Hello,

We sell small tech toys through our own web shop and the big online marketplaces. We'd like you to design a mini toy quadcopter drone with its own handheld remote control. It is for teenagers of 14 and up and for adults who want to fly round the living room. We plan on 200,000 sets a year. It is a cheap impulse buy, so cost matters more than anything except returns.

The drone should sit in a palm: no more than 80 x 80 mm and 30 mm high with everything on it, and no more than 18 g ready to fly. We advertise four minutes of hovering. It charges from any USB port within an hour. Buyers expect a somersault trick on command, and must be able to see in the air which way it is facing.

Beginners crash. The drone has to survive a 1.5 m fall onto a hard floor, and the remote a 1 m fall. When the drone drifts into a wall, the propellers should not be what touches first. Whatever breaks most often must be replaceable at home without soldering, because we would rather post a spare than take back a set.

The remote should fit smaller hands and a small carton: at most 105 x 65 x 45 mm, controls included. It runs on ordinary household batteries, which the buyer changes, and works at 15 m indoors. A pilot must be able to cancel a steady drift. The steering controls must take a hard thumb push of 10 N.

Sets travel by parcel post and may wait months in a warehouse. Nothing may rattle loose, and the drone's battery must not be drained on arrival. Use is indoors, in dry rooms, without wind.

Please choose the construction, materials and suppliers yourselves.

Kind regards,
Product manager, toys

# The design

**Getting 15 g off the table**

Width and mass settle the rotors. With 6 mm between neighbouring propeller tips and 2 mm outside them for something that meets walls first, the width is twice the propeller diameter plus 10 mm. The 80 mm limit therefore allows 35 mm propellers at most. I take 30 mm on a 36 mm square, which gives 70 mm. A coaxial pair could use a larger disc, but it needs a tail rotor or a tilting head to travel. Four fixed rotors steer by speed alone.

I drive each propeller directly. Gears pay when a large propeller turns slowly, and there is no room for one. The motor is a bought 6 x 12 mm coreless type of 1.35 g. A 7 x 16 mm motor, scaled by volume, weighs about 2.4 g. Four would add more than 4 g and take the aircraft past 18 g.

At 45,000 rpm the motor gives 0.25 mN m, or 0.25e-3 x 4,712 = 1.2 W at the shaft, from 0.5 A at 3.7 V. I estimate 7 to 8 g of lift a rotor there. On a half-spent cell sagging to 3.3 V the estimate is about 24 g in all. Against 15 to 16 g that is 1.5 to 1.6 times the weight, enough to try a somersault and not generous. The front left and rear right rotors turn anticlockwise and the others clockwise, so yaw comes from the difference between the diagonals.

Hovering draws about 1.3 A. A 100 mAh lithium polymer cell lasts 0.1 / 1.3 h = 4.6 minutes. It gives 3 A steadily, against about 2.1 A at full throttle, and 6 A in bursts, against 4.8 A when four motors start. The charger sits in the USB lead, which keeps its weight on the ground; that lead isn't in the model yet. At 0.2 A the charge takes half an hour plus the taper.

**A body that closes round the motors**

A circuit board with four arms could be the whole frame. It would be light, but every crash would go through its solder joints. I use two ABS shells instead, smooth X shapes with 0.9 mm walls that meet at a seam 11.2 mm up. At this volume they are injection moulded, and each opens straight at the seam.

Each motor is pushed up into a pod of the upper shell. The bore is 5.96 mm, with three small ribs that crush, and the can stops against a 0.9 mm roof. Pulling off a propeller takes an estimated 40 N, which shears that roof at 40 / (π x 6 x 0.9) = 2.4 MPa. The lower shell's leg closes round the can and leaves 0.2 mm under it, so the shells meet before the motor bottoms.

The cell lies in a tray under the middle. A 3 mm foam pad between cell and board is squeezed to 2.1 mm, to keep the cell from rattling in the post. How much of that squeeze the foam keeps after months in a warehouse has to be tested. The pad sticks to the board only and the squeeze alone holds the cell, so that nobody who changes it prises at a lithium pouch. The legs reach 1.2 mm below the tray and take a flat landing. The tray floor is closed. Four windows in it would save about 0.1 g, at the price of leaving parts of the pouch open to a pointed object, and a pierced lithium cell can catch fire.

The flight board is 0.8 mm glass epoxy, clamped at four bosses by the same 1.4 x 5 mm screws that close the body. Its slide switch is rated at 50 mA and cannot carry the motors, so it turns on a transistor that feeds motors and logic alike. Switched off, both are cut. Each motor's two leads leave its end cap, climb a funnel beside the can and are soldered under a finger of the board. No wire crosses a moving joint.

**Walls, floors and spare parts**

Propellers are moulded in PA6, which bends where a brittle plastic would chip. The blades are about 0.6 mm thick in the middle and 0.2 mm at the edges. The bore is 0.75 ±0.03 mm on a 0.8 mm shaft, so the press fit alone holds them. White propellers at the front and yellow at the rear are to show the heading, with green lamps ahead and red astern.

Round each rotor goes a separate polypropylene guard, an open fan covering 154° of the outside. A full ring would add about 0.17 g over the four for sides that a flat wall never reaches, though a post or a finger does. A guard moulded onto the shell would make one broken spoke cost a whole body. The collar pushes over the pod, a 1.6 mm key sets its direction, and a hook catches 0.7 mm under the lower shell's flange. The spokes are 1.2 x 2.4 mm at the collar and about 1 mm at the rail, because a push from below bends them most at the root.

The rail lies about 3 mm below the blades and reaches 2 mm beyond their tips. That leaves room for a bump to lift the rail without touching the blades, but it does not shield a finger at blade height. The fan must therefore become a full hoop that stands from below the blades to above them. Its weight, which costs hovering time, and its clearance from the tips in a bump have to be worked out.

**The remote**

Two AAA cells give 3 V and are sold everywhere. Beside the board they leave no room: 39 mm of board, 21 mm of battery bay and 5 mm of walls use up the 65 mm limit before any clearance or rounded edge. So the bay lies under the board, which makes the remote thicker but keeps it short.

Two ABS shells with 1.8 mm walls hold one board that carries the sticks and all the switches. The sticks are bought 13 mm two-axis modules. The left one has friction fore and aft, so the throttle stays where it is put; the other axes spring back. Both have a push switch, and the right one can call the somersault. ABS domes cover the openings, and thumb pads press in from above after closing. Two rockers over small push switches trim pitch and roll against drift. Against a slow turn, a press on the left stick switches the roll rocker over to yaw, and a second press switches it back.

At full tilt fore or aft the lever meets the module's stop 2.9 mm from its pivot. A 10 N push at the pad's top acts 15 mm beyond that, so 150 N mm. The lever is 4 mm round with flats 3 mm apart, a section modulus of about 4.9 mm³, so it sees 31 MPa. That is roughly half of what acetal carries. The dome's neck sees about 5 MPa.

Stamped, nickel-plated steel contacts push into slots in the bay, and two coil springs take up the cells' length. The cover has two tongues and one screw.

**Order of assembly**

The upper shell lies on its back. Motors go in, then the board with the motors' and the cell's pads facing up for the iron. The motors' leads are soldered first and the cell's last, and the cell is laid on its pad. The lower shell closes over everything with four screws. Turned over, the aircraft gets its guards and then its propellers.

In the remote, the rockers drop into the front shell and the finished board is screwed over them. The rear shell follows, wired by two loops long enough for the open shells to lie side by side.

At home a propeller pulls off, and the guard under it then unhooks. Motors and cell are soldered behind four screws, so they are workshop jobs.

**Verdicts**

- Drone size: met, 70 x 70 x 25 mm.
- Drone mass: 15 g budgeted, and perhaps 16 g once the mouldings are weighed. That counts the closed floor; the hoops and the plugs come on top. To be tested.
- Four minutes' hover: 4.6 by calculation with the cell run flat, so little is spare. Hovering power grows with weight to the power 1.5, so above 15 x (4.6 / 4)^(2/3) = 16.5 g it falls below four. If hoops and plugs bring it there, the cell must grow too. To be tested.
- USB charge within an hour: to be tested.
- Somersault: to be tested. No thrust has been measured yet, and at the 18 g limit 24 g of lift is only 1.3 times the weight.
- Heading visible: to be tested. The lamps shine only ahead and astern, so from the side the pilot has just the white and yellow blades, which blur in flight. If those cannot be told apart, the sides need lamps and slots of their own.
- Guard touches a wall first: met on a flat wall up to about 25° of lean, since the tips sit 2 mm inside the rail's outer face and about 4 mm above its middle. Missed beyond that, and missed on a post or edge that enters the gap of nearly 20 mm between two guards. The hoop has to cure both.
- 1.5 m and 1 m falls: to be tested. At the 18 g limit the drone brings 0.018 x 9.81 x 1.5 = 0.26 J. Upside down it lands on the propeller hubs, its highest points, and the 0.8 mm shafts may bend. The hoops must therefore rise above the hubs, within the 30 mm height, to take that blow.
- Home repair: met for propellers and guards, missed for motors and cell. Their leads must end in plugs on the board, whose room and weight have to be worked out.
- Remote size: met, about 91 x 57 x 41 mm with a stick at its highest.
- Household batteries: met, two AAA.
- Drift correction: met, by the two trims for drift forward, back and sideways, and by the roll rocker, switched over with the left stick, for a slow turn.
- 10 N on a stick: to be tested. The lever sees 31 MPa, but the bought module's stop takes about 10 x 17.9 / 2.9 = 62 N, for which I have no rating.
- 15 m range, parcel post and months of storage: to be tested.
- Drone's battery not drained on arrival: not shown. What the cell's protection circuit and the switched-off transistor draw over those months has to be worked out, and the pack must keep the switch's knob, which stands proud of the shell, from being pushed on.
- Cost: not costed. Prices for parts, tools and assembly have to be obtained before release. The moulded and stamped pieces suit 200,000 sets a year.

The model that follows has no hoops, plugs or charging lead yet. Please do not release it until all three are made, with a larger cell if the weight of hoops and plugs calls for one.

design.py (build123d, millimetres) builds the pieces and their assembly, and ends with product, the parts list, where each made piece names the folder of its shop programs. Its other words: bodies: what moves as one, the first standing still; joins: how the copies of a body hold; joints: a tree, each at 0 in the pose drawn; holds_by: the pair that keeps a setting, or hand, or load; followers: pushed along until they touch; cables: drawn only; order: each copy with the way it comes from, and how far; show: about six seconds of the product at work; beside: lies by the product; yearly: how many are made in a year; spec: the ratings, loads, sizes and flows of such a product; turn: leaves its place by turning; drives: what moves each axis; balances: it walks, flies, swims or balances; tolerances: datums, sizes and fits that matter, by piece. Part 1 of 2:

FILE: design.py
"""Nano quadcopter, nose toward -y, with its transmitter lying behind it."""

import functools
import math

from build123d import *


DRAFT = 1
CRUSH, CRUSH_R = 0.1, 0.3  # how far a crush rib is pressed in, and its radius
ON_Z = (Align.CENTER, Align.CENTER, Align.MIN)

# ---- Aircraft: rotors ----
ROTOR_PITCH = 36
ARM = ROTOR_PITCH / math.sqrt(2)
# Name: (bearing of its arm, blade angle at rest, hand: 1 turns anticlockwise seen from above)
ROTORS = {"front left": (315, 45, 1), "front right": (225, 140, -1), "rear right": (135, 30, 1), "rear left": (45, 140, -1)}

CLOCKWISE, ANTICLOCKWISE = -1, 1

# ---- Aircraft: shells ----
WALL = 0.9
SEAM = 11.2
# Contours of the X: (height, half waist, centre of the arm's tip in x and y, tip radius, shift toward the nose)
DOME = [(SEAM, 12.2, 18, 3.5, 0), (13.4, 11.8, 16.9, 2.9, 0), (15.3, 10.8, 12.7, 2.6, 0.1), (17, 8.6, 7, 2.9, 0.4), (18, 4.8, 2.9, 2.1, 0.8), (18.3, 1.2, 0.8, 0.5, 1)]
DOME_ROOM = [(SEAM - 0.5, 11.3, 17.6, 2.6, 0), (13, 10.9, 15.2, 2, 0), (14.7, 10, 11.3, 2.1, 0.1), (16.2, 8.1, 6.4, 2.7, 0.4), (17.1, 4.7, 2.8, 2.1, 0.8), (17.4, 1.2, 0.8, 0.5, 1)]
BELLY = 8.3
HULL = [(SEAM, 12.2, 18, 3.5, 0), (9.4, 12, 18, 3.3, 0), (BELLY, 11.6, 18, 2.9, 0)]
HULL_ROOM = [(SEAM + 0.5, 11.3, 18, 2.6, 0), (10.2, 11.2, 18, 2.5, 0), (BELLY + WALL, 11, 18, 2.3, 0)]
VENT_D, VENT_PITCH = 1, (19.6, 7.4)
POD_R, POD_SHOULDER, POD_TOP, SPIGOT_R, POD_HOLE_D = 4.3, 15.3, 17.5, 3.85, 3.8
KEY_W, KEY_H = 1.6, 1.1  # lug that clocks the guard, through the whole wall of its collar
LEG_R, FOOT_R = 3.9, 3.45
DUCT_AT, DUCT_R, DUCT_FOOT, DUCT_FLARE = 3.1, 0.95, 2.4, 6  # funnel beside the can that gathers the motor's leads as the shells close
SEAT_Z = 14.1  # the can is gripped above this
TRAY_W, TRAY_L, TRAY_R, TRAY_Z = 17.6, 22.6, 2, 1.2
TRAY_LEAD_IN = 0.4
LAMP_PITCH, LAMP_TURN, LAMP_WINDOW = (13.4, 22.4), 19, (3, 1)  # a lamp at the root of each arm shines ahead or astern through a slot in the seam
SCREW_PITCH = 23  # four screws from below
SCREW_ARM = SCREW_PITCH / math.sqrt(2)
SCREW_D, SCREW_L, SCREW_HEAD_D, SCREW_HEAD_H = 1.4, 5, 2.7, 1.15
SCREW_SEAT, PILOT_D, PILOT_END = 9.9, 1.1, 15.3
BOSS_D, BOSS_SPIGOT_D, BRIDGE_L, BRIDGE_TOP = 3.2, 2.3, 4.6, 10.5

# ---- Aircraft: guard ----
GUARD_R, RAIL_D, SPOKE_D, RAIL_Z, ROOT_Z = 16.5, 1, 0.9, 19.3, 16
SPOKE_ROOT = (1.2, 2.4)  # width and depth at the collar: deep, so that a bump does not fold the fan up into the blades
GUARD_HALF_ANGLE, GUARD_CORNER = 77, 2.2
BOW = [(2.7, 3.3), (9.5, 3.1), (GUARD_R, 0.9)]  # middle spoke in plan
COLLAR_BORE_R, COLLAR_R, COLLAR_TOP = 3.95, 4.7, 17.4
KEYWAY_TOP = POD_SHOULDER + KEY_H + 0.1
SKIRT_Z = 13.8  # the collar's outer half reaches down to here, and its two edges butt against steps in the pod
HOOK_W, HOOK_T, BARB, BARB_H = 2.2, 0.85, 0.8, 1.5
FLANGE_R = 4.65  # the barb catches 0.7 deep under it
HOOK_R, CATCH_Z = FLANGE_R + 0.1, BELLY - 0.1

# ---- Aircraft: propeller, from the hub's lower face ----
HUB_Z, HUB_D, HUB_H, BLADE_Z = 18, 2.7, 7, 5.2
HUB_BORE_D, HUB_BORE_BAND = 0.75, 0.03  # on a ground core pin; 0.05 tight on the motor's 0.8 mm shaft, so that it still grips when the nylon is damp and warm
# Blade stations: (radius, width in plan, thickness, blade angle). A cambered nylon plate, hollow underneath and fine at its edges;
BLADE = [(0.5, 1.7, 0.9, 26), (3, 2.4, 0.7, 26), (6, 3.5, 0.6, 24), (9, 4.1, 0.6, 19), (12, 3.9, 0.6, 15), (14, 2.8, 0.55, 13), (15, 1, 0.45, 12)]
BLADE_EDGE, CAMBER = 0.2, 0.065  # camber as a share of the width

# ---- Aircraft: 6 x 12 coreless motor, from its end cap ----
MOTOR_D, MOTOR_L, CAN_WALL = 6, 12, 0.3
MOTOR_Z = POD_TOP - WALL - MOTOR_L
SHAFT_D, SHAFT_OUT = 0.8, 5
CAP_FLANGE, CAP_H, LEAD_PITCH = 0.5, 2, 1.6
TUBE_D, TUBE_Z, BUSH_D, BUSH_L = 1.9, 3.6, 1.4, 1.2
MAGNET_D, MAGNET_L = 4.1, 7.2
WINDING_D, WINDING_BORE, WINDING_Z, WINDING_L = 5.1, 4.4, 2.4, 8.6
COMMUTATOR_D, BRUSH_D, BRUSH_Z = 1.2, 0.15, 1.5
END_PLAY = 0.1  # the propeller lifts the rotor so far, until its hub's shoulder bears on the lower bush

# ---- Aircraft: electrics ----
BOARD_T = 0.8
BOARD_TOP = SEAM + BOARD_T
BOARD_WAIST, BOARD_LOBE_R, BOARD_HOLE_D, BOARD_GAP = 11, 2.6, 2.5, 0.25
FINGER_W, FINGER_END, FINGER_R = 3.6, 20.9, 0.8  # each lobe runs on past its screw, to carry the motor's pads
SOCKET_X, SOCKET_W, SOCKET_H, SOCKET_BACK, SOCKET_FRONT, SOCKET_PITCH = -10.6, 4.25, 3.4, 1.05, 4.45, 1.25  # 1.25 mm two-pin charge plug
SWITCH_X, SWITCH_W, SWITCH_H, SWITCH_BACK, SWITCH_FRONT = 8.8, 6.7, 1.4, 1, 1.6
KNOB_W, KNOB_H, KNOB_L, KNOB_TRAVEL = 1.3, 0.9, 2.5, 1.5  # a stock lever
CELL_W, POUCH_L, CELL_T, TAPE_L, TAPE_T = 15, 17, 7, 3, 4.2  # size 701517, and the taped end that its protection circuit adds
CELL_Z = TRAY_Z + WALL
PAD, PAD_R, PAD_Y = (14, 16, 3), 1, -TAPE_L / 2  # covers the pouch; no part over 0.5 high and no wire's joint lies above it
LEAD_D, CELL_LEAD_D, ANTENNA_D = 0.5, 0.8, 0.6
MOTOR_PAD_ARM, MOTOR_PAD_PITCH = 19.6, 1.6  # all wire pads are on the underside, which is open to the iron until the lower shell goes on
CELL_PAD_Y, CELL_PAD_PITCH = 8.5, 3.6  # over the cell's taped end
ANTENNA_PAD = (-7.6, -6.2)

# ---- Transmitter: shells, from the back face, midway between the sticks ----
TX_AT = (30, 100, 0)
TX_WALL, TX_SEAM, TX_FACE, TX_LIP = 1.8, 15.5, 30.5, 1.2  # depths
# Right half of the outline at the seam, and of the flat that the shoulders round off to
TX_RIM = [(0, 17.7), (6, 17.7), (11.5, 17.8), (14.5, 18.9), (17.5, 19.9), (21.5, 19.2), (26.5, 17), (33.5, 11), (40.3, 1), (44, -11),
          (45, -21.5), (44.2, -29), (41, -34), (34.5, -36), (27.5, -34.4), (22.5, -31.2), (18.5, -28), (13.5, -27.1), (6.5, -27.1), (0, -27.1)]
TX_FLAT = [(0, 12.5), (6, 12.5), (11, 12.6), (14, 13), (17, 13.4), (20.5, 13), (24.5, 11.2), (29, 6.5), (33, -1), (35.5, -11),
           (36.5, -19), (36.3, -24), (35, -27), (32.3, -28), (28.5, -27.2), (24.5, -25.2), (20, -23.5), (13.5, -23), (6.5, -23), (0, -23)]
SHOULDER = math.radians(86)  # so much of an ellipse lies between seam and flat
TX_BACK = [(0, 13), (6, 13), (11, 13), (14, 13), (17, 12.7), (20, 12), (23.5, 10.3), (27, 6.5), (29, -1), (30, -10),
           (30.5, -16), (30.5, -20), (30, -22.5), (28.5, -24), (26, -24.2), (23, -23.7), (19, -23.2), (13.5, -23), (6.5, -23), (0, -23)]
PANEL_DEPTH = 0.8
PANEL_FLOOR = [(14, 11.5), (9, -13), (13, -30)]  # right half of the sunk middle panel
PANEL_EDGE = [(17, 12), (14.5, -13), (19, -30)]
PLATE, PLATE_Y, PLATE_DEPTH = (14, 5), 15.1, 0.3  # recess for the name, above the lamp
PLATE_LEDGE = 26  # down the steep shoulder the recess ends on a level ledge, which leaves a blunt edge
# The grips stand proud of the body: their crease runs from a step in the shoulder, round the bezel, to the lower edge
GRIP_SWELL, GRIP_INNER_R = 0.45, 16.9
GRIP = [(48, 3.5), (35, 0.5), (15.4, -15.5), (19.6, -28), (19.6, -40), (48, -40)]
BEZEL_R, BEZEL_RING_R, BEZEL_TOP, BEZEL_DISH = 15.8, 13.7, 32.3, 0.8
GATE_W, GATE_R = 19.4, 8.2
TX_SCREW_D, TX_SCREW_L, TX_HEAD_D, TX_HEAD_H = 2.2, 9.5, 4.2, 1.85  # all screws, bosses and posts
TX_PILOT_D, TX_BOSS_D, TX_POST_D, TX_POST_FLOOR = 1.75, 4.4, 6.9, 1.8
SHELL_SCREWS = [(side * x, y) for side in (-1, 1) for x, y in ((7.5, 10.5), (35, -27.5))]
BOARD_SCREWS = [(side * 35, -12) for side in (-1, 1)]
BOARD_PINS = [(-12, -20.5), (7.6, -8)]
BOARD_PROPS = [(side * 20, -4) for side in (-1, 1)]
PIN_D, PROP_D = 1.6, 2.6

# ---- Transmitter: bay for two AAA cells (IEC LR03, 10.5 x 44.5) ----
AAA_D, AAA_L, AAA_NUB, AAA_PITCH, AAA_Z = 10.3, 44.3, (3.7, 1.2), 10.8, 6.75
CONTACT_T, CONTACT_W, CONTACT_H, BUTTON_D, BUTTON_H = 0.3, 10, 10, 3, 0.7
SPRING_D, SPRING_WIRE, SPRING_COILS, SPRING_FREE, SPRING_FITTED = 5.5, 0.5, 3, 6.5, 4
BAY_Y, BAY_W, BAY_ROOF, BAY_WALL = -7, 21.4, 12.1, 1.2
BAY_L = 2 * CONTACT_T + BUTTON_H + AAA_L + SPRING_FITTED
BUTTON_Y = AAA_Z - BAY_ROOF + CONTACT_H
COVER_T, COVER_GAP = 1.4, 0.15
COVER_L, COVER_W = BAY_L + 2 * BAY_WALL + 0.4, BAY_W + 2 * BAY_WALL + 0.4
COVER_SCREW_Y, EAR_D, EAR_H, COVER_PILOT_END = 9, 6.6, 3, 12
NAIL_X, NAIL_NOTCH = 16, (6, 2.4, 2)  # lets a nail under the cover's edge
TONGUE_PITCH, TONGUE_W, TONGUE_L, TONGUE_T = 30, 5, 1.4, 1.3
CONTACT_PITCH, CONTACT_BARB, CONTACT_SLOT, CONTACT_RIB = 11.2, 0.2, 0.45, 1
TAG_W, TAG_L, TAG_HOLE_D = 1.8, 2.5, 0.9  # the tags end 0.9 under the board, which has no copper over the plus tag

# ---- Transmitter: board and controls ----
TX_BOARD_T = 1.2
TX_BOARD_TOP = TX_SEAM + TX_BOARD_T
TX_BOARD = [(24, 14.5), (31, 9), (37, 0), (40.5, -11), (40.5, -18), (29, -24.3)]  # right half
TX_WIRE_PADS = [(-34, -1.5), (-35, -6.5)]  # plus, minus
TX_ANTENNA_PAD = (-30, -17)
STICK_PITCH, STICK_TILT, STICK_PIVOT = 40, 25, 6
STICK_Z = TX_BOARD_TOP + STICK_PIVOT
STICK_W, STICK_TOP, STICK_BASE, POT_D, POT_T = 13, 4.5, 1.5, 9.6, 2.8
# Hole pattern of the 13 mm thumb joystick with push switch (Alps RKJXV and its copies)
STICK_LUGS, LUG_HOLE_D = (12.65, 10), 1.5
POT_ROW, POT_PITCH, POT_HOLE_D = 8.73, 2.5, 1
CLICK_Y, CLICK_LEGS, CLICK_HOLE_D = 8, (6.5, 4.5), 1.2
STICK_LEG_L, STICK_LEG_T = 2.2, 0.3
CLICK = (6, 4, 2)  # the switch that a press on the stick closes: the right one for flips, the left one to turn the roll trim over to yaw
LEVER_D, LEVER_FLATS, LEVER_TOP, GIMBAL = 4, 3, 11.5, (7.4, 11.6, 4)
CAP_R, CAP_WALL, CAP_SKIRT, CAP_SOCKET_Z, NECK_D, NECK_TOP = 12.5, 1.1, 76, 7.9, 5, 15.3
THUMB_D, THUMB_Z, THUMB_TOP = 12, 16.2, 17.9
THUMB_PEG_D = 2.8
LAMP_Y, LAMP_D = 7.4, 3
TRIMS = {"pitch trim": (0.9, -6, 98), "roll trim": (26, -19, 13)}  # x, y, direction
ROCKER_L, ROCKER_W, ROCKER_TOP, ROCKER_PIVOT, ROCKER_TILT = 12, 4, 31.7, 26.7, 4
TRUNNION_D, TRUNNION_SPAN = 1.6, 7
ROCKER_FLOAT = 0.15  # room above the axle, so that no tolerance holds a switch shut
FULCRUM, FULCRUM_SHOULDER, FULCRUM_SLOT = (1.2, 2.8), 5.4, (1.8, 3.6)  # a post of the rear shell rises through the board and bears each rocker's axle
BUZZER_AT = (12.7, -17.9)
TACT_PITCH, TACT_W, TACT_BODY_H, TACT_H, TACT_TRAVEL = 6.6, 4.5, 3, 7, 0.25
SLIDER_Y, SLIDER_WINDOW, SLIDER_TRAVEL = -17.4, (10.5, 6.5), 2
POWER_BODY, POWER_LEVER, POWER_LEVER_H = (8.6, 4.3, 4.7), 2, 4
PANEL_CEILING, GRIP_CEILING = TX_FACE - PANEL_DEPTH - TX_WALL, TX_FACE + GRIP_SWELL - TX_WALL
SLIDER_Z = TX_BOARD_TOP + POWER_BODY[2] + POWER_LEVER_H
SLIDER_PLATE, SLIDER_FACE = PANEL_CEILING - 0.35 - SLIDER_Z, TX_FACE - PANEL_DEPTH - SLIDER_Z


# ======== Shapes that several pieces share ========

def turned(*profile):
    """A solid of revolution about Z, from (radius, height) corners; a third number rounds that corner."""
    with BuildPart() as solid:
        with BuildSketch(Plane.XZ) as section:
            with BuildLine():
                Polyline([corner[:2] for corner in profile], close=True)
            make_face()
            for corner in (corner for corner in profile if len(corner) == 3):
                fillet(section.vertices().sort_by_distance(corner[:2])[0], corner[2])
        revolve(axis=Axis.Z)
    return solid.part


def peg(d, tip, root, draft=DRAFT):
    """A round boss or core pin, d across at its tip and drafted wider toward its root."""
    return turned((0, tip), (d / 2, tip), (d / 2 + abs(root - tip) * math.tan(math.radians(draft)), root), (0, root))


def crush_rib(tip, root, draft=0.0):
    """A round rib with a lead-in at its tip."""
    full, more = tip + math.copysign(0.6, root - tip), abs(root - tip) * math.tan(math.radians(draft))
    return turned((0, tip), (CRUSH_R / 3, tip), (CRUSH_R - more / 2, full), (CRUSH_R + more / 2, root), (0, root))


def slab(length, width, radius, tip, root, draft=DRAFT):
    """A rounded block, of that size at its tip and drafted wider toward its root."""
    with BuildPart() as solid:
        for z, more in ((tip, 0), (root, abs(root - tip) * math.tan(math.radians(draft)))):
            with BuildSketch(Plane.XY.offset(z)):
                if radius:
                    RectangleRounded(length + 2 * more, width + 2 * more, radius + more)
                else:
                    Rectangle(length + 2 * more, width + 2 * more)
        loft(ruled=True)
    return solid.part


def curve_face(points, z):
    """The flat face inside a smooth closed curve."""
    with BuildSketch(Plane.XY.offset(z)) as face:
        with BuildLine():
            add(Edge.make_spline(points, periodic=True, parameters=list(range(len(points) + 1))))
        make_face()
    return face.sketch


def star_arcs(waist, centre, tip):
    """One side and one arm tip of the X, as tangent arcs of three points each."""
    turn = 2 * math.atan((waist - centre - tip) / centre)
    x, y, far = centre + tip * math.cos(turn), centre + tip * math.sin(turn), centre + tip * math.sqrt(0.5)
    return ((x, -y), (waist, 0), (x, y)), ((x, y), (far, far), (y, x))


def star_face(waist, centre, tip):
    with BuildSketch() as outline:
        with BuildLine():
            for k in range(4):
                for arc in star_arcs(waist, centre, tip):
                    ThreePointArc(*(Vector(point).rotate(Axis.Z, 90 * k) for point in arc))
        make_face()
    return outline.sketch


def star(z, waist, centre, tip, ahead):
    """One contour of the body."""
    side, end = (Edge.make_three_point_arc(*arc) for arc in star_arcs(waist, centre, tip))
    quarter = [side @ t for t in (0, 0.08, 0.2, 0.35, 0.5, 0.65, 0.8, 0.92)] + [end @ t for t in (0, 0.25, 0.5, 0.75)]
    points = [point.rotate(Axis.Z, 90 * k) - Vector(0, ahead) for k in range(4) for point in quarter]
    return curve_face(points[10:] + points[:10], z)


def faired(rows, steps=3):
    """More rows between the given ones, on curves that never overshoot them."""
    rates = [[b - a for a, b in zip(low, high)] for low, high in zip(rows, rows[1:])]
    inner = [[2 * p * q / (p + q) if p * q > 0 else 0 for p, q in zip(a, b)] for a, b in zip(rates, rates[1:])]
    slopes = [[(3 * r - s) / 2 for r, s in zip(rates[0], inner[0])], *inner, [(3 * r - s) / 2 for r, s in zip(rates[-1], inner[-1])]]
    blend = lambda t, a, b, p, q: (1 - t) ** 2 * ((1 + 2 * t) * a + t * p) + t * t * ((3 - 2 * t) * b + (t - 1) * q)
    return [[blend(i / steps, *column) for column in zip(rows[k], rows[k + 1], slopes[k], slopes[k + 1])]
            for k in range(len(rates)) for i in range(steps)] + [rows[-1]]


def star_body(rows):
    """The X, lofted through its contours."""
    with BuildPart() as body:
        loft([star(*row) for row in faired(rows)])
    return body.part


def on_arms(radius):
    """A place on each arm, with +x pointing outward."""
    return PolarLocations(radius, 4, start_angle=45)


# ======== Aircraft: made pieces ========

def socket_notch():
    with BuildPart() as notch:
        with Locations((SOCKET_X - 1, 0)):
            add(slab(7, SOCKET_W + 0.5, 0, BOARD_TOP + SOCKET_H + 0.25, SEAM - 1, 3))
    return notch.part


def knob_notch():
    with BuildPart() as notch:
        with Locations((BOARD_WAIST + 1, 0)):
            add(slab(4, KNOB_W + KNOB_TRAVEL + 0.5, 0, BOARD_TOP + SWITCH_H, SEAM - 1, 3))
    return notch.part


def outer_half(start=0.0):
    """The side of a pod that lies away from the body, as high as the collar's skirt."""
    with BuildPart() as half:
        with Locations((start, 0, SKIRT_Z)):
            Box(2 * COLLAR_R, 4 * COLLAR_R, POD_SHOULDER - SKIRT_Z, align=(Align.MIN, Align.CENTER, Align.MIN))
    return half.part


def make_upper_shell():
    roof = POD_TOP - WALL
    seat = MOTOR_D / 2 - 0.02  # 0.04 tight on the 6 mm can
    with BuildPart() as room:
        add(star_body(DOME_ROOM))
        extrude(lobed_outline(BOARD_GAP), amount=BOARD_TOP + BOARD_GAP)
        with on_arms(SCREW_ARM):
            add(peg(BOSS_D, BOARD_TOP, POD_TOP), mode=Mode.SUBTRACT)
            add(turned((0, SEAM + 0.1), (BOSS_SPIGOT_D / 2 - 0.2, SEAM + 0.1), (BOSS_SPIGOT_D / 2, SEAM + 0.3), (BOSS_SPIGOT_D / 2, BOARD_TOP), (0, BOARD_TOP)), mode=Mode.SUBTRACT)
    # Pod: a barrel that is stepped for the collar's skirt, a spigot with four crush ribs for the collar, its key, and a flat for its hook to pass
    with BuildPart() as pod:
        add(turned((0, SEAM), (POD_R, SEAM), (POD_R - 0.04, POD_SHOULDER), (0, POD_SHOULDER)))
        add(outer_half(), mode=Mode.SUBTRACT)
        add(turned((0, SEAM), (SPIGOT_R + 0.02, SEAM), (SPIGOT_R - 0.04, POD_TOP, 0.5), (0, POD_TOP)))
        with on_arms(COLLAR_BORE_R + CRUSH - CRUSH_R):
            add(crush_rib(POD_TOP - 0.4, SKIRT_Z - 0.1, DRAFT))
        with Locations((0.6 - COLLAR_R, 0)):
            add(slab(1.2, KEY_W, 0, POD_SHOULDER + KEY_H, POD_SHOULDER - 0.6))
    with BuildPart() as shell:
        add(star_body(DOME))
        add(room.part, mode=Mode.SUBTRACT)
        with on_arms(ARM):
            add(pod.part)
        with on_arms(ARM + SPIGOT_R + 1.08):
            add(slab(2, 2 * POD_R, 0, SEAM, SKIRT_Z + 0.1, 0.7), mode=Mode.SUBTRACT)
        # Motor seats, with a lead-in and three crush ribs
        with on_arms(ARM):
            add(turned((0, SEAM), (seat + 0.3, SEAM), (seat + 0.1, SEAM + 0.3), (seat + 0.06, SEAT_Z - 0.3), (seat, SEAT_Z), (seat, roof),
                       (POD_HOLE_D / 2, roof), (POD_HOLE_D / 2, POD_TOP), (0, POD_TOP)), mode=Mode.SUBTRACT)
        with on_arms(ARM), PolarLocations(MOTOR_D / 2 - CRUSH + CRUSH_R, 3):
            add(crush_rib(SEAT_Z - 0.2, roof))
        with on_arms(SCREW_ARM):
            add(turned((0, SEAM), (SCREW_D / 2 + 0.05, SEAM), (PILOT_D / 2, SEAM + 0.4), (PILOT_D / 2, PILOT_END), (0, PILOT_END)), mode=Mode.SUBTRACT)
        add([socket_notch(), knob_notch()], mode=Mode.SUBTRACT)
        with BuildSketch(Plane.XY.offset(BOARD_TOP + 1.5)):
            with GridLocations(*VENT_PITCH, 2, 2):
                Circle(VENT_D / 2)
        extrude(amount=5, mode=Mode.SUBTRACT)
    return shell.part


def duct(wall=0.0):
    """The funnel for a motor's leads, from the motor's axis toward the body; with a wall, its outside."""
    radius, top = DUCT_R + wall, BELLY + 0.3 if wall else SEAM + 1
    with BuildPart() as funnel:
        for z in (DUCT_FOOT - wall, top):
            with BuildSketch(Plane.XY.offset(z)):
                SlotCenterPoint((0.4 - DUCT_AT, 0), (-DUCT_AT, 0), 2 * (radius + (z - DUCT_FOOT) * math.tan(math.radians(DUCT_FLARE))))
        loft(ruled=True)
        fillet(funnel.faces().sort_by(Axis.Z)[0].edges(), 0.3 + wall)
    return funnel.part


def lamp_place(side, end):
    """Turned with the board's edge, so that +y points out of the body."""
    return Pos(side * LAMP_PITCH[0] / 2, end * LAMP_PITCH[1] / 2) * Rot(0, 0, 90 - 90 * end + side * end * LAMP_TURN)


def lamp_windows():
    width, height = LAMP_WINDOW
    with BuildPart() as windows:
        with Locations(*(lamp_place(side, end) for side in (-1, 1) for end in (-1, 1))), Locations((0, 1.8)):
            add(slab(width, 2.4, 0, SEAM - height, SEAM + 1, 3))
    return windows.part


def make_lower_shell():
    seat, ledge = MOTOR_D / 2 + 0.05, MOTOR_Z - 0.2  # the cup steadies the can's lower end, and lets the shells close first
    tray = (TRAY_W - 2 * WALL, TRAY_L - 2 * WALL, TRAY_R - WALL)
    with BuildPart() as room:
        add(star_body(HULL_ROOM))
        with on_arms(SCREW_ARM):
            add(slab(BRIDGE_L, 2 * POD_R, 0, BRIDGE_TOP, BELLY), mode=Mode.SUBTRACT)
            add(peg(BOSS_D, SEAM, BELLY), mode=Mode.SUBTRACT)
    with BuildPart() as tray_room:
        add(slab(*tray, CELL_Z, BRIDGE_TOP, 0.7))
        fillet(tray_room.faces().sort_by(Axis.Z)[0].edges(), WALL / 3)
        add(slab(*tray, BELLY + WALL - 2 * TRAY_LEAD_IN, BELLY + WALL + 0.05, math.degrees(math.atan(0.5))))
    with BuildPart() as shell:
        add(star_body(HULL))
        add(slab(TRAY_W, TRAY_L, TRAY_R, TRAY_Z, BELLY + 0.3, 0.7))
        fillet(shell.faces().sort_by(Axis.Z)[0].edges(), WALL)
        add(room.part, mode=Mode.SUBTRACT)
        add(tray_room.part, mode=Mode.SUBTRACT)
        # Legs: a flange that the guard hooks under, the motor's cup, and the funnel for its leads, whose mouth is about half as wide as the arm
        with on_arms(ARM):
            add(turned((0, 0), (FOOT_R, 0, 0.7), (LEG_R - 0.04, MOTOR_Z - 0.6, 12), (LEG_R, BELLY), (POD_R - 0.05, BELLY), (POD_R, SEAM), (0, SEAM)))
            add(duct(WALL))
        with on_arms(ARM + FLANGE_R - 0.5):
            add(slab(1, HOOK_W - 0.3, 0, BELLY, SEAM))
        with on_arms(ARM):
            add(turned((0, WALL), (FOOT_R - WALL, WALL, 0.4), (seat - 0.45, ledge), (seat, ledge), (seat + 0.06, SEAM - 0.3), (seat + 0.3, SEAM), (0, SEAM)), mode=Mode.SUBTRACT)
            add(duct(), mode=Mode.SUBTRACT)
        with on_arms(SCREW_ARM):
            add(peg(SCREW_HEAD_D + 0.3, SCREW_SEAT, BELLY - 0.1), mode=Mode.SUBTRACT)
            Cylinder(SCREW_D / 2 + 0.1, SEAM + 1, align=ON_Z, mode=Mode.SUBTRACT)
        add(lamp_windows(), mode=Mode.SUBTRACT)
    return shell.part


def guard_height(radius):
    """Rail and spokes lie on one cone about the rotor's axis."""
    return ROOT_Z + (RAIL_Z - ROOT_Z) * (radius - COLLAR_R) / (GUARD_R - COLLAR_R)


def on_guard(radius, angle):
    return Vector(radius, 0, guard_height(radius)).rotate(Axis.Z, angle)


def rod(path, d):
    """A round bar along a path."""
    with BuildPart() as bar:
        with BuildSketch(Plane(path @ 0, x_dir=(path % 0).cross(Vector(0, 0, 1)).cross(path % 0), z_dir=path % 0)):
            Circle(d / 2)
        sweep(path=path)
    return bar.part


def spoke(path, d):
    """A bar along a path that tapers from a deep oval at the collar to a round end."""
    with BuildPart() as bar:
        for t in (0, 0.25, 0.5, 0.75, 1):
            width, depth = (d + (root - d) * (1 - t ** 1.5) for root in SPOKE_ROOT)
            with BuildSketch(Plane(path @ t, x_dir=(path % t).cross(Vector(0, 0, 1)).cross(path % t), z_dir=path % t)):
                Ellipse(depth / 2, width / 2)
        loft()
    return bar.part


def hook_width():
    """The room between the hook's two drafted sides."""
    return slab(4 * POD_R, HOOK_W - 0.25, 0, CATCH_Z - BARB_H, SKIRT_Z, 0.8)


def make_guard():
    hook, catch = HOOK_R, CATCH_Z
    arc_end = GUARD_HALF_ANGLE - math.degrees(GUARD_CORNER / GUARD_R)
    with BuildLine():
        ends = [Line(*(on_guard(radius, side * GUARD_HALF_ANGLE) for radius in (COLLAR_BORE_R - 0.5, GUARD_R - GUARD_CORNER))) for side in (-1, 1)]
    with BuildLine() as rail:
        arc = ThreePointArc(*(on_guard(GUARD_R, angle) for angle in (-arc_end, 0, arc_end)))
        Spline(ends[0] @ 1, arc @ 0, tangents=(ends[0] % 1, arc % 0))
        Spline(arc @ 1, ends[1] @ 1, tangents=(arc % 1, -(ends[1] % 1)))
    with BuildPart() as collar:
        add(turned((0, SKIRT_Z), (COLLAR_R - 0.04, SKIRT_Z), (COLLAR_R, ROOT_Z), (COLLAR_R, KEYWAY_TOP), (COLLAR_R - 0.03, COLLAR_TOP, 0.2), (0, COLLAR_TOP)))
        with Locations(Rot(0, 0, 180)):
            add(outer_half(-0.05), mode=Mode.SUBTRACT)
    with BuildPart() as guard:
        add(collar.part)
        for side, end in zip((-1, 1), ends):
            add(spoke(end, RAIL_D))
            add(spoke(Edge.make_three_point_arc(*((x, side * y, guard_height(math.hypot(x, y))) for x, y in BOW)), SPOKE_D))
        add(rod(Wire(rail.edges()), RAIL_D))
        # The hook hangs from a lug on the collar and catches under the lower shell's flange
        with Locations((hook - 0.1, 0)):
            add(slab(2 * HOOK_T + 0.2, HOOK_W + 1.5, 0.4, SKIRT_Z, COLLAR_TOP - 0.3, 0))
        with BuildSketch(Plane.XZ):
            Polygon((hook + 0.1, SKIRT_Z), (hook, catch), (hook - BARB, catch), (hook - BARB, catch - 0.3), (hook + 0.1, catch - BARB_H),
                    (hook + HOOK_T - 0.1, catch - BARB_H), (hook + HOOK_T, SKIRT_Z), align=None)
        hook_side = extrude(amount=HOOK_W, both=True, mode=Mode.PRIVATE)
        add(hook_side & hook_width())
        Cylinder(COLLAR_BORE_R, COLLAR_TOP + 1, align=ON_Z, mode=Mode.SUBTRACT)
        with Locations((hook - 0.6, 0)):
            add(slab(1.4, HOOK_W, 0, SKIRT_Z, COLLAR_TOP + 1, 0), mode=Mode.SUBTRACT)  # the barb is moulded through this window
        with Locations((-COLLAR_BORE_R, 0)):
            add(slab(2, KEY_W + 0.1, 0, KEYWAY_TOP, POD_SHOULDER), mode=Mode.SUBTRACT)
    return guard.part


def camber_line(width, angle, across):
    """Height of the blade's middle, with across from -1 at the trailing edge to 1 at the leading edge, which is the higher one."""
    return BLADE_Z + across * width / 2 * math.tan(math.radians(angle)) + CAMBER * width * (1 - across ** 2)


def blade_section(radius, width, thickness, angle):
    with BuildSketch(Plane.YZ.offset(radius)) as section:
        with BuildLine():
            edge = lambda across, up: (across * width / 2, camber_line(width, angle, across) + up * BLADE_EDGE / 2)
            for up in (1, -1):
                Bezier(edge(-1, up), (0, BLADE_Z + 2 * CAMBER * width + up * (thickness - BLADE_EDGE / 2)), edge(1, up))
            for across in (1, -1):
                Line(edge(across, 1), edge(across, -1))
        make_face()
    return section.sketch


def make_anticlockwise_propeller():
    bore = MOTOR_Z + MOTOR_L + SHAFT_OUT - HUB_Z
    with BuildPart() as blade:
        loft([blade_section(*station) for station in faired(BLADE, 2)])
    with BuildPart() as propeller:
        add(turned((0, bore), (HUB_BORE_D / 2, bore), (HUB_BORE_D / 2, 0.3), (HUB_BORE_D / 2 + 0.2, 0), (HUB_D / 2 - 0.08, 0),
                   (HUB_D / 2, BLADE_Z + 0.3, 2), (HUB_D / 2 - 0.45, HUB_H, 0.5), (0, HUB_H)))
        with PolarLocations(0, 2):
            add(blade.part)
    return propeller.part


def make_clockwise_propeller():
    with BuildPart() as propeller:
        add(mirror(make_anticlockwise_propeller(), about=Plane.XZ, mode=Mode.PRIVATE))
    return propeller.part


def lobed_outline(more=0.0):
    """The board's X with its four fingers, so much larger all round."""
    with BuildSketch() as outline:
        add(star_face(BOARD_WAIST + more, SCREW_PITCH / 2, BOARD_LOBE_R + more))
        with on_arms((SCREW_ARM + FINGER_END) / 2):
            RectangleRounded(FINGER_END - SCREW_ARM + 2 * more, FINGER_W + 2 * more, FINGER_R + more)
    return outline.sketch


def flight_board_outline():
    with BuildSketch() as outline:
        add(lobed_outline())
        with Locations((SOCKET_X, 0)):
            RectangleRounded(2 * SOCKET_FRONT - 1, SOCKET_W, 0.5)  # tongue that backs the charge socket out to its mouth
    return outline.sketch


def make_flight_board():
    with BuildPart() as board:
        extrude(flight_board_outline(), amount=BOARD_T)
        with on_arms(SCREW_ARM):
            Hole(BOARD_HOLE_D / 2)
    return board.part


def make_cell_pad():
    with BuildPart() as pad:
        with BuildSketch():
            RectangleRounded(*PAD[:2], PAD_R)
        extrude(amount=PAD[2])
    return pad.part


# ======== Aircraft: bought parts ========

def make_motor_can():
    outer, inner, top = MOTOR_D / 2, MOTOR_D / 2 - CAN_WALL, MOTOR_L - CAN_WALL
    with BuildPart() as can:
        add(turned((inner, CAP_FLANGE), (outer, CAP_FLANGE), (outer, MOTOR_L, 0.3), (BUSH_D / 2, MOTOR_L), (BUSH_D / 2, TUBE_Z), (TUBE_D / 2, TUBE_Z), (TUBE_D / 2, top), (inner, top)))
    return can.part


def tube(d, bore, length):
    with BuildPart() as sleeve:
        with BuildSketch():
            Circle(d / 2)
            Circle(bore / 2, mode=Mode.SUBTRACT)
        extrude(amount=length)
    return sleeve.part


def make_motor_magnet():
    return tube(MAGNET_D, TUBE_D, MAGNET_L)


def make_motor_bush():
    return tube(BUSH_D, SHAFT_D + 0.03, BUSH_L)


def make_motor_end_cap():
    plug = MOTOR_D / 2 - CAN_WALL
    with BuildPart() as cap:
        add(turned((0, 0), (MOTOR_D / 2, 0), (MOTOR_D / 2, CAP_FLANGE), (plug, CAP_FLANGE), (plug, CAP_H), (plug - 0.7, CAP_H), (plug - 0.7, CAP_H / 2), (0, CAP_H / 2)))
        with PolarLocations(MOTOR_D / 2, 4, start_angle=45):  # crimp notches
            Box(0.8, 0.8, CAP_FLANGE, align=ON_Z, mode=Mode.SUBTRACT)
        with GridLocations(0, LEAD_PITCH, 1, 2):  # the leads' sockets
            Cylinder(LEAD_D / 2 + 0.05, CAP_FLANGE, align=ON_Z, mode=Mode.SUBTRACT)
    return cap.part


def make_motor_brush():
    with BuildPart() as brush:
        with Locations((0, (COMMUTATOR_D + BRUSH_D) / 2, BRUSH_Z)):
            Box(2.6, BRUSH_D, 0.4)
        with Locations((1.3, (COMMUTATOR_D + BRUSH_D) / 2 + 0.1, CAP_H / 2)):
            Box(0.5, 0.5, CAP_H / 2 - 0.2, align=ON_Z)
    return brush.part


def make_motor_shaft():
    top = MOTOR_L + SHAFT_OUT
    with BuildPart() as shaft:
        add(turned((0, CAP_H / 2), (SHAFT_D / 2, CAP_H / 2), (SHAFT_D / 2, top - 0.1), (SHAFT_D / 2 - 0.1, top), (0, top)))
    return shaft.part


def make_motor_winding():
    """The cup winding on its hub, with the commutator below and the thrust shoulder above."""
    top, floor, shoulder = WINDING_Z + WINDING_L, WINDING_Z + 0.8, TUBE_Z - END_PLAY
    with BuildPart() as winding:
        add(turned((SHAFT_D / 2, CAP_H / 2 + 0.2), (COMMUTATOR_D / 2, CAP_H / 2 + 0.2), (COMMUTATOR_D / 2, WINDING_Z), (WINDING_D / 2, WINDING_Z),
                   (WINDING_D / 2, top), (WINDING_BORE / 2, top), (WINDING_BORE / 2, floor), (BUSH_D / 2, floor), (BUSH_D / 2, shoulder), (SHAFT_D / 2, shoulder)))
    return winding.part


def make_cell():
    with BuildPart() as cell:
        with Locations((0, -TAPE_L / 2)):
            Box(CELL_W, POUCH_L, CELL_T, align=ON_Z)
        fillet(cell.edges().filter_by(Axis.Y), 1.8)
        fillet(cell.faces().sort_by(Axis.Y)[0].edges(), 0.8)
    return cell.part


def make_cell_tape():
    """The taped end that holds the tabs and the protection circuit."""
    with BuildPart() as tape:
        with Locations((0, POUCH_L / 2)):
            Box(CELL_W, TAPE_L, TAPE_T, align=ON_Z)
        fillet(tape.edges().filter_by(Axis.Y), 1.8)
        fillet(tape.faces().sort_by(Axis.Y)[-1].edges(), 0.8)
    return tape.part


def make_charge_socket():
    with BuildPart() as socket:
        with Locations(((SOCKET_BACK - SOCKET_FRONT) / 2, 0)):
            Box(SOCKET_BACK + SOCKET_FRONT, SOCKET_W, SOCKET_H, align=ON_Z)
        with BuildSketch(Plane.YZ.offset(-SOCKET_FRONT)):
            with Locations((0, SOCKET_H / 2 + 0.1)):
                Rectangle(SOCKET_W - 1, SOCKET_H - 1.1)
            with Locations((0, 0.6)):
                Rectangle(1.8, 0.6)  # keyway
        extrude(amount=3.2, mode=Mode.SUBTRACT)
        with BuildSketch(Plane.YZ.offset(-SOCKET_FRONT + 0.8)):
            with Locations((0, SOCKET_H / 2 + 0.3)), GridLocations(SOCKET_PITCH, 0, 2, 1):
                Rectangle(0.3, 0.3)
        extrude(amount=2.6)
    return socket.part


def make_flight_switch():
    with BuildPart() as switch:
        with Locations(((SWITCH_FRONT - SWITCH_BACK) / 2, 0)):
            Box(SWITCH_FRONT + SWITCH_BACK, SWITCH_W, SWITCH_H, align=ON_Z)
        with Locations((SWITCH_FRONT, 0, SWITCH_H / 2)):
            Box(3, KNOB_W + KNOB_TRAVEL, KNOB_H + 0.06, mode=Mode.SUBTRACT)
    return switch.part


def make_flight_switch_knob():
    with BuildPart() as knob:
        with Locations((SWITCH_FRONT - 1.45, 0, SWITCH_H / 2)):
            Box(KNOB_L + 1.45, KNOB_W, KNOB_H, align=(Align.MIN, Align.CENTER, Align.CENTER))
    return knob.part


def tapping_screw(d, length, head_d, head_h):
    """Pan head with a cross recess; the shank points to -z."""
    with BuildPart() as screw:
        add(turned((0, -length), (d / 10, -length), (d / 2, 0.8 * d - length), (d / 2, 0), (head_d / 2, 0), (head_d / 2, head_h, head_h / 2), (0, head_h)))
        with Locations((0, 0, head_h)), PolarLocations(0, 2, angular_range=180):
            Box(0.55 * head_d, 0.13 * head_d, 1.1 * head_h, mode=Mode.SUBTRACT)
    return screw.part


def make_body_screw():
    return tapping_screw(SCREW_D, SCREW_L, SCREW_HEAD_D, SCREW_HEAD_H)


# ======== Transmitter: made pieces ========

def both_sides(half):
    """The whole outline from its right half, anticlockwise."""
    return [Vector(x, y) for x, y in half[::-1]] + [Vector(-x, y) for x, y in half if x]


def inset(points, by):
    """A closed anticlockwise outline, moved inward."""
    return [point + Vector(0, 0, 1).cross((after - point).normalized() + (point - before).normalized()).normalized() * by
            for before, point, after in zip(points[-1:] + points, points, points[1:] + points[:1])]


@functools.cache
def gamepad(rim_z, flat_z, wall=0.0, swell=0.0):
    """Half of the gamepad's body, rounding off from the seam to a flat; with a wall, the room inside it; with a swell, so much fuller."""
    way = math.copysign(1, flat_z - rim_z)
    start, end = rim_z - way * wall / 4, flat_z - way * wall
    rim, flat = inset(both_sides(TX_RIM), wall - swell), inset(both_sides(TX_FLAT if way > 0 else TX_BACK), wall / 4 - swell)
    sections = []
    for k in range(13):
        t = k / 12
        up, inward = math.sin(t * SHOULDER) / math.sin(SHOULDER), 0.12 * t + 0.88 * (1 - math.cos(t * SHOULDER)) / (1 - math.cos(SHOULDER))
        sections.append(curve_face([a + (b - a) * inward for a, b in zip(rim, flat)], start + (end - start) * up))
    with BuildPart() as body:
        loft(sections)
    return body.part


def sunk_panel(face):
    with BuildPart() as panel:
        for half, z in ((PANEL_FLOOR, face - PANEL_DEPTH), (PANEL_EDGE, face + 0.1)):
            with BuildSketch(Plane.XY.offset(z)):
                Polygon(*both_sides(half), align=None)
        loft(ruled=True)
    return panel.part


def grips(rim_z, flat_z):
    """The two raised grips of one shell."""
    with BuildPart() as pads:
        with BuildSketch() as outline:
            Polygon(*GRIP[::-1], align=None)
            with Locations((STICK_PITCH / 2, 0)):
                Circle(GRIP_INNER_R, mode=Mode.SUBTRACT)
            fillet([outline.vertices().sort_by(Axis.X)[0], outline.vertices().sort_by_distance(GRIP[1])[0]], 1.2)
            mirror(about=Plane.YZ)
        extrude(amount=BEZEL_TOP)
        add(gamepad(rim_z, flat_z, swell=GRIP_SWELL), mode=Mode.INTERSECT)
    return pads.part


def name_plate():
    with BuildPart() as recess:
        with Locations((0, PLATE_Y)):
            add(slab(*PLATE, 0.6, PLATE_LEDGE, BEZEL_TOP, 0))
        fillet(recess.faces().sort_by(Axis.Z)[0].edges(), 0.5)
        add(gamepad(TX_SEAM, TX_FACE, PLATE_DEPTH), mode=Mode.SUBTRACT)
    return recess.part


def at_sticks():
    return GridLocations(STICK_PITCH, 0, 2, 1)


def at_trims():
    return Locations(*(Pos(x, y) * Rot(0, 0, angle) for x, y, angle in TRIMS.values()))


def pilot_hole(mouth, end):
    """Core pin for a 2.2 mm thread-forming screw that comes from below."""
    return turned((0, mouth - 0.1), (TX_SCREW_D / 2 + 0.15, mouth - 0.1), (TX_PILOT_D / 2, mouth + 0.5), (TX_PILOT_D / 2 - 0.01 * (end - mouth), end), (0, end))


def make_front_shell():
    with BuildPart() as room:
        add(gamepad(TX_SEAM, TX_FACE, TX_WALL))
        add(sunk_panel(TX_FACE - TX_WALL), mode=Mode.SUBTRACT)
        with at_sticks():
            add(peg(2 * (BEZEL_R - TX_WALL) - 0.3, BEZEL_TOP - TX_WALL - BEZEL_DISH, TX_SEAM + 3))
            with Locations((0, 0, STICK_Z)):
                Sphere(CAP_R + 0.4, arc_size1=10, arc_size2=47, align=None)
        # Bosses, posts and cradles hang from the ceiling
        with Locations(*SHELL_SCREWS):
            add(peg(TX_BOSS_D, TX_SEAM, TX_FACE, 0.6), mode=Mode.SUBTRACT)
        with Locations(*BOARD_SCREWS):
            add(peg(TX_BOSS_D, TX_BOARD_TOP, TX_FACE, 0.6), mode=Mode.SUBTRACT)
        with Locations(*BOARD_PINS):
            add(peg(PROP_D, TX_BOARD_TOP, TX_FACE, 0.6), mode=Mode.SUBTRACT)
            add(turned((0, TX_SEAM), (PIN_D / 2 - 0.3, TX_SEAM), (PIN_D / 2, TX_SEAM + 0.4), (PIN_D / 2, TX_BOARD_TOP), (0, TX_BOARD_TOP)), mode=Mode.SUBTRACT)
        with at_trims():
            add(slab(TRUNNION_D + 2.3, TRUNNION_SPAN + 0.2, 0, ROCKER_PIVOT - TRUNNION_D / 2, TX_FACE), mode=Mode.SUBTRACT)
    with BuildPart() as saddle:
        with BuildSketch(Plane.XZ):
            with Locations((0, ROCKER_PIVOT + ROCKER_FLOAT - 0.1 - 1.5)):
                SlotCenterToCenter(3, TRUNNION_D + 0.2, rotation=90)
        extrude(amount=TRUNNION_SPAN / 2 + 0.5, both=True)
    with BuildPart() as shell:
        add(gamepad(TX_SEAM, TX_FACE))
        add([sunk_panel(TX_FACE), name_plate()], mode=Mode.SUBTRACT)
        add(grips(TX_SEAM, TX_FACE + GRIP_SWELL))
        with at_sticks():
            add(turned((0, TX_SEAM + 2), (BEZEL_R + 0.2, TX_SEAM + 2), (BEZEL_R - 0.1, BEZEL_TOP, 0.8), (BEZEL_RING_R, BEZEL_TOP), (BEZEL_RING_R - 0.2, BEZEL_TOP - 0.3),
                       (GATE_W / 2, BEZEL_TOP - BEZEL_DISH), (0, BEZEL_TOP - BEZEL_DISH)))
        add(room.part, mode=Mode.SUBTRACT)
        add(lip_groove(), mode=Mode.SUBTRACT)
        # Openings
        with at_sticks():
            add(slab(GATE_W, GATE_W, GATE_R, TX_FACE - 2, BEZEL_TOP + 1, 0), mode=Mode.SUBTRACT)
        with at_trims():
            add(slab(ROCKER_L + 1.3, ROCKER_W + 0.6, 1.7, TX_FACE + GRIP_SWELL + 0.1, ROCKER_PIVOT - 2), mode=Mode.SUBTRACT)
            add(saddle.part, mode=Mode.SUBTRACT)
        with Locations((0, SLIDER_Y)):
            add(slab(*SLIDER_WINDOW, 0.8, PANEL_CEILING - 1, BEZEL_TOP, 0), mode=Mode.SUBTRACT)
        with Locations((0, LAMP_Y, PANEL_CEILING - 1)):
            Cylinder(LAMP_D / 2 + 0.15, 5, align=ON_Z, mode=Mode.SUBTRACT)
        with Locations(*SHELL_SCREWS):
            add(pilot_hole(TX_SEAM, PANEL_CEILING), mode=Mode.SUBTRACT)
        with Locations(*BOARD_SCREWS):
            add(pilot_hole(TX_BOARD_TOP, GRIP_CEILING), mode=Mode.SUBTRACT)
    return shell.part


def lip_groove():
    """The rebate in the front shell's rim that takes the rear shell's lip."""
    with BuildPart() as groove:
        extrude(curve_face(inset(both_sides(TX_RIM), TX_WALL / 2 - 0.06), TX_SEAM), amount=TX_LIP + 0.2)
        extrude(curve_face(inset(both_sides(TX_RIM), TX_WALL + 0.8), TX_SEAM), amount=TX_LIP + 0.2, mode=Mode.SUBTRACT)
    return groove.part


def cover_outline(more):
    with BuildSketch() as outline:
        with Locations((0, BAY_Y)):
            RectangleRounded(COVER_L + 2 * more, COVER_W + 2 * more, 1.5 + more)
        with Locations((0, COVER_SCREW_Y - 2)):
            SlotCenterToCenter(4, EAR_D + 0.6 + 2 * more, rotation=90)
    return outline.sketch


def at_tongues(out=0.0):
    """Along the cover's lower edge, so far outside it."""
    return Locations(*((side * TONGUE_PITCH / 2, BAY_Y - COVER_W / 2 - out) for side in (-1, 1)))


def tongue_ways():
    """The notches in the bay's wall that the cover's tongues pass, and the pockets that they end in."""
    top = TX_WALL + TONGUE_T + 0.25
    with BuildPart() as notches, at_tongues(COVER_GAP - 1.5):
        add(slab(TONGUE_W + 0.4, 3, 0, top, 0, 0))
    with BuildPart() as pockets, at_tongues(COVER_GAP + 1):
        add(slab(TONGUE_W + 0.4, 2, 0, TX_WALL, top, 0))
    return notches.part, pockets.part


def nail_notch(more=0.0):
    """It reaches 0.6 under the cover."""
    width, length, depth = NAIL_NOTCH
    with BuildPart() as notch, Locations((NAIL_X, BAY_Y + COVER_W / 2 - 0.6 + length / 2)):
        add(slab(width + 2 * more, length + 2 * more, 0.8 + more, depth + more, 0, 2))
    return notch.part

def make_rear_shell():
    rim, roof_top = TX_SEAM + TX_LIP, BAY_ROOF + BAY_WALL
    with BuildPart() as room:
        add(gamepad(rim, 0, TX_WALL))
        with Locations((0, BAY_Y)):
            add(slab(BAY_L + 2 * BAY_WALL, BAY_W + 2 * BAY_WALL, 1.5, roof_top, 0, 0.6), mode=Mode.SUBTRACT)
            add(slab(COVER_L + 2.8, COVER_W + 2.8, 2.5, COVER_T + BAY_WALL, 0), mode=Mode.SUBTRACT)
        with Locations((0, COVER_SCREW_Y)):
            add(peg(EAR_D + 2.9, EAR_H + BAY_WALL, 0), mode=Mode.SUBTRACT)
            add(peg(TX_BOSS_D, COVER_PILOT_END + 1, 0), mode=Mode.SUBTRACT)
        with Locations(*SHELL_SCREWS):
            add(peg(TX_POST_D, TX_SEAM, 0, 0.6), mode=Mode.SUBTRACT)
        with Locations(*BOARD_PROPS):
            add(peg(PROP_D, TX_SEAM, BAY_ROOF), mode=Mode.SUBTRACT)
        add(nail_notch(BAY_WALL), mode=Mode.SUBTRACT)
    # A fulcrum post has a shoulder that props the board beside the trim switches
    with BuildPart() as fulcrum:
        add(slab(*FULCRUM, 0.5, ROCKER_PIVOT - TRUNNION_D / 2, TX_SEAM, 0.6))
        add(slab(FULCRUM[0] + 0.3, FULCRUM_SHOULDER, 0.5, TX_SEAM, TX_WALL / 2, 0.6))
    with BuildPart() as bay:
        with Locations((0, BAY_Y)):
            add(slab(BAY_L, BAY_W, 0, BAY_ROOF, 0, 0.5))
            # A ridge parts the cells; ribs at both ends make the contacts' slots, and hold a reversed cell 0.4 off the button
            add(slab(AAA_L - 6, 1.2, 0, BAY_ROOF - 2.2, BAY_ROOF), mode=Mode.SUBTRACT)
            rib = BAY_L / 2 - CONTACT_SLOT - CONTACT_RIB / 2
            with Locations((-rib, 0), *((end * rib, side * BAY_W / 2) for end in (-1, 1) for side in (-1, 1))):
                add(slab(CONTACT_RIB - 0.16, 2.6, 0, COVER_T + 1.5, BAY_ROOF, 0.5), mode=Mode.SUBTRACT)
            with Locations((-BAY_L / 2, 0)):
                add(slab(2 * CONTACT_RIB, CONTACT_PITCH - CONTACT_W - 0.35, 0, COVER_T + 1.5, BAY_ROOF, 0.5), mode=Mode.SUBTRACT)
            with Locations((0.5 - BAY_L / 2, 0)), GridLocations(0, CONTACT_PITCH, 1, 2):
                add(slab(1, TAG_W + 0.6, 0, roof_top + 0.1, BAY_ROOF - 1, 0))
        extrude(cover_outline(COVER_GAP), amount=COVER_T)
        with Locations((0, COVER_SCREW_Y)):
            add(peg(EAR_D + 0.4, EAR_H, 0))
            add(pilot_hole(EAR_H, COVER_PILOT_END))
        add([*tongue_ways(), nail_notch()])
    with BuildPart() as step:
        with Locations((0, 0, TX_SEAM)):
            Box(100, 100, TX_LIP + 1, align=ON_Z)
        extrude(curve_face(inset(both_sides(TX_RIM), TX_WALL / 2 + 0.09), TX_SEAM), amount=TX_LIP + 1, mode=Mode.SUBTRACT)
    with BuildPart() as shell:
        add(gamepad(rim, 0))
        add(grips(rim, 0))
        add(room.part, mode=Mode.SUBTRACT)
        add(step.part, mode=Mode.SUBTRACT)
        with at_trims():
            add(fulcrum.part)
        add(bay.part, mode=Mode.SUBTRACT)
        with Locations(*SHELL_SCREWS):
            add(peg(TX_HEAD_D + 0.3, TX_SEAM - TX_POST_FLOOR, -1, 0.6), mode=Mode.SUBTRACT)
            Cylinder(TX_SCREW_D / 2 + 0.1, TX_SEAM + 0.1, align=ON_Z, mode=Mode.SUBTRACT)
    return shell.part


def make_battery_cover():
    with BuildPart() as cover:
        extrude(cover_outline(0), amount=COVER_T)
        with Locations((0, COVER_SCREW_Y)):
            add(peg(EAR_D, EAR_H, COVER_T))
            add(peg(TX_HEAD_D + 0.3, TX_HEAD_H + 0.1, 0), mode=Mode.SUBTRACT)
            Hole(TX_SCREW_D / 2 + 0.1)
        with BuildSketch(Plane.YZ) as tongue:
            low, high = TX_WALL + 0.1, TX_WALL + TONGUE_T + 0.1
            Polygon((1.4, COVER_T), (1.4, high), (-TONGUE_L, high), (-TONGUE_L, low + 0.3), (0.3 - TONGUE_L, low), (0, low), (0, COVER_T), align=None)
        tongue = extrude(amount=TONGUE_W / 2, both=True, mode=Mode.PRIVATE)
        with at_tongues():
            add(tongue)
    return cover.part


def make_stick_dome():
    """The dome behind the gate, with its neck; about the stick's pivot."""
    inner, skirt = CAP_R - CAP_WALL, CAP_R * math.cos(math.radians(CAP_SKIRT))
    with BuildPart() as dome:
        Sphere(CAP_R)
        Sphere(inner, mode=Mode.SUBTRACT)
        split(bisect_by=Plane.XY.offset(skirt))
        add(peg(LEVER_D + 2, CAP_SOCKET_Z, inner))
        add(peg(NECK_D, NECK_TOP, inner))
        roots = [edge for edge in dome.edges().filter_by(GeomType.CIRCLE) if edge.is_closed and edge.radius < NECK_D and CAP_SOCKET_Z + 1 < edge.arc_center.Z < CAP_R]
        fillet(roots, CAP_WALL / 2)
        # The socket is 0.04 tight on the lever and its flats
        extrude(lever_section(-0.04, CAP_SOCKET_Z), amount=LEVER_TOP - CAP_SOCKET_Z, mode=Mode.SUBTRACT)
        add(peg(LEVER_D - 0.6, CAP_SOCKET_Z + 0.5, CAP_SOCKET_Z, 45), mode=Mode.SUBTRACT)
        add(peg(THUMB_PEG_D, LEVER_TOP, NECK_TOP, 0), mode=Mode.SUBTRACT)
    return dome.part


def make_thumb_pad():
    """About the stick's pivot; its peg is 0.05 tight in the dome's neck, and three crush ribs take up the mouldings' scatter."""
    tip, stem, rim = LEVER_TOP + 0.2, (THUMB_PEG_D + 0.05) / 2, THUMB_D / 2
    with BuildPart() as pad:
        add(turned((0, tip), (stem - 0.3, tip), (stem, tip + 0.4), (stem, NECK_TOP), (NECK_D / 2, NECK_TOP), (rim - 0.03, THUMB_Z, 0.7), (rim, THUMB_TOP, 0.7),
                   (rim - 1.2, THUMB_TOP), (rim - 1.8, THUMB_TOP - 0.4), (0, THUMB_TOP - 0.7)))
        with PolarLocations(THUMB_PEG_D / 2 + CRUSH - CRUSH_R, 3):
            add(crush_rib(tip + 0.3, NECK_TOP))
        with PolarLocations(2.8, 8):  # grip pimples
            add(peg(0.7, THUMB_TOP - 0.2, THUMB_TOP - 0.9, 20))
        add(peg(0.9, THUMB_TOP - 0.3, THUMB_TOP - 0.9, 20))
    return pad.part


def make_trim_rocker():
    """About its axle, which runs right across it and stands proud of its skirt."""
    top, skirt, feet = ROCKER_TOP - ROCKER_PIVOT, -TRUNNION_D / 4, TX_BOARD_TOP + TACT_H - ROCKER_PIVOT
    with BuildPart() as rocker:
        add(slab(ROCKER_L, ROCKER_W, 1.5, top, 0))
        extrude(rocker.faces().sort_by(Axis.Z)[0], amount=-skirt)
        fillet(rocker.faces().sort_by(Axis.Z)[-1].edges(), 0.5)
        add(slab(ROCKER_L - 2.2, ROCKER_W - 2.3, 0.5, top - 1.3, skirt), mode=Mode.SUBTRACT)
        Cylinder(TRUNNION_D / 2, TRUNNION_SPAN, rotation=(90, 0, 0))
        add(slab(TRUNNION_D + 0.1, ROCKER_W - 1.5, 0, skirt / 2, top - 1, 0.6))
        with GridLocations(TACT_PITCH, 0, 2, 1):
            add(slab(1.2, ROCKER_W - 1.5, 0, feet, top - 1, 0.6))
            add(peg(1.2, top - 0.25, top, 45), mode=Mode.SUBTRACT)  # finger dimples
        add(slab(0.5, ROCKER_W + 1, 0, top - 0.25, top, 45), mode=Mode.SUBTRACT)
    return rocker.part


def make_power_slider():
    """From the top of the switch's lever."""
    plate, face, (length, width) = SLIDER_PLATE, SLIDER_FACE, SLIDER_WINDOW
    with BuildPart() as slider:
        add(slab(length + SLIDER_TRAVEL + 1, width + 1.1, 0.8, plate, plate - 1.2, 0))
        add(slab(length - SLIDER_TRAVEL - 0.8, width - 0.7, 0.6, face, plate))
        add(slab(1.2, width - 1.4, 0, face + 1.2, face, 10))  # thumb ridge
        with GridLocations(5.6, 0, 2, 1):
            add(slab(1, width - 1.4, 0, face + 0.3, face, 20))
        add(slab(POWER_LEVER + 2.3, POWER_LEVER + 2.3, 0.5, 1 - POWER_LEVER_H, plate))
        # Four crush ribs in the socket grip the square lever, and the panel keeps the slider on it
        add(slab(POWER_LEVER + 0.1, POWER_LEVER + 0.1, 0, 0, -POWER_LEVER_H, 0), mode=Mode.SUBTRACT)
        add(slab(POWER_LEVER, POWER_LEVER, 0, 1.3 - POWER_LEVER_H, 1 - POWER_LEVER_H, 45), mode=Mode.SUBTRACT)
        add(peg(1.4, face - 1.1, 0), mode=Mode.SUBTRACT)
        with PolarLocations((POWER_LEVER - CRUSH) / 2 + CRUSH_R, 4):
            add(crush_rib(1.3 - POWER_LEVER_H, 0))
    return slider.part


def transmitter_board_outline():
    with BuildSketch() as outline:
        Polygon(*both_sides(TX_BOARD), align=None)
        fillet(outline.vertices(), 2)
        with Locations(*((x, y + 2) for x, y in SHELL_SCREWS if y > 0)):
            SlotCenterToCenter(4, TX_BOSS_D + 0.6, rotation=90, mode=Mode.SUBTRACT)
    return outline.sketch


def stick_holes():
    """About a stick's axis: frame lugs, the rows of its two potentiometers, and its push switch."""
    corners = lambda width, length, y: [(i * width / 2, y + j * length / 2) for j in (1, -1) for i in (-1, 1)]
    return corners(*STICK_LUGS, 0), [(POT_ROW, k * POT_PITCH) for k in (-1, 0, 1)], [(k * POT_PITCH, -POT_ROW) for k in (-1, 0, 1)], corners(*CLICK_LEGS, CLICK_Y)


def transmitter_board_blank():
    """As routed, without the plated holes."""
    with BuildPart() as board:
        extrude(transmitter_board_outline(), amount=TX_BOARD_T)
        with Locations(*BOARD_SCREWS):
            Hole(TX_SCREW_D / 2 + 0.1)
        with Locations(*BOARD_PINS):
            Hole(PIN_D / 2 + 0.1)
        with BuildSketch(), at_trims():
            SlotOverall(*FULCRUM_SLOT[::-1], rotation=90)
        extrude(amount=TX_BOARD_T, mode=Mode.SUBTRACT)
    return board.part


def make_transmitter_board():
    with BuildPart() as board:
        add(transmitter_board_blank())
        for spots, d in zip(stick_holes(), (LUG_HOLE_D, POT_HOLE_D, POT_HOLE_D, CLICK_HOLE_D)):
            with at_sticks(), Locations(*spots):
                Hole(d / 2)
    return board.part
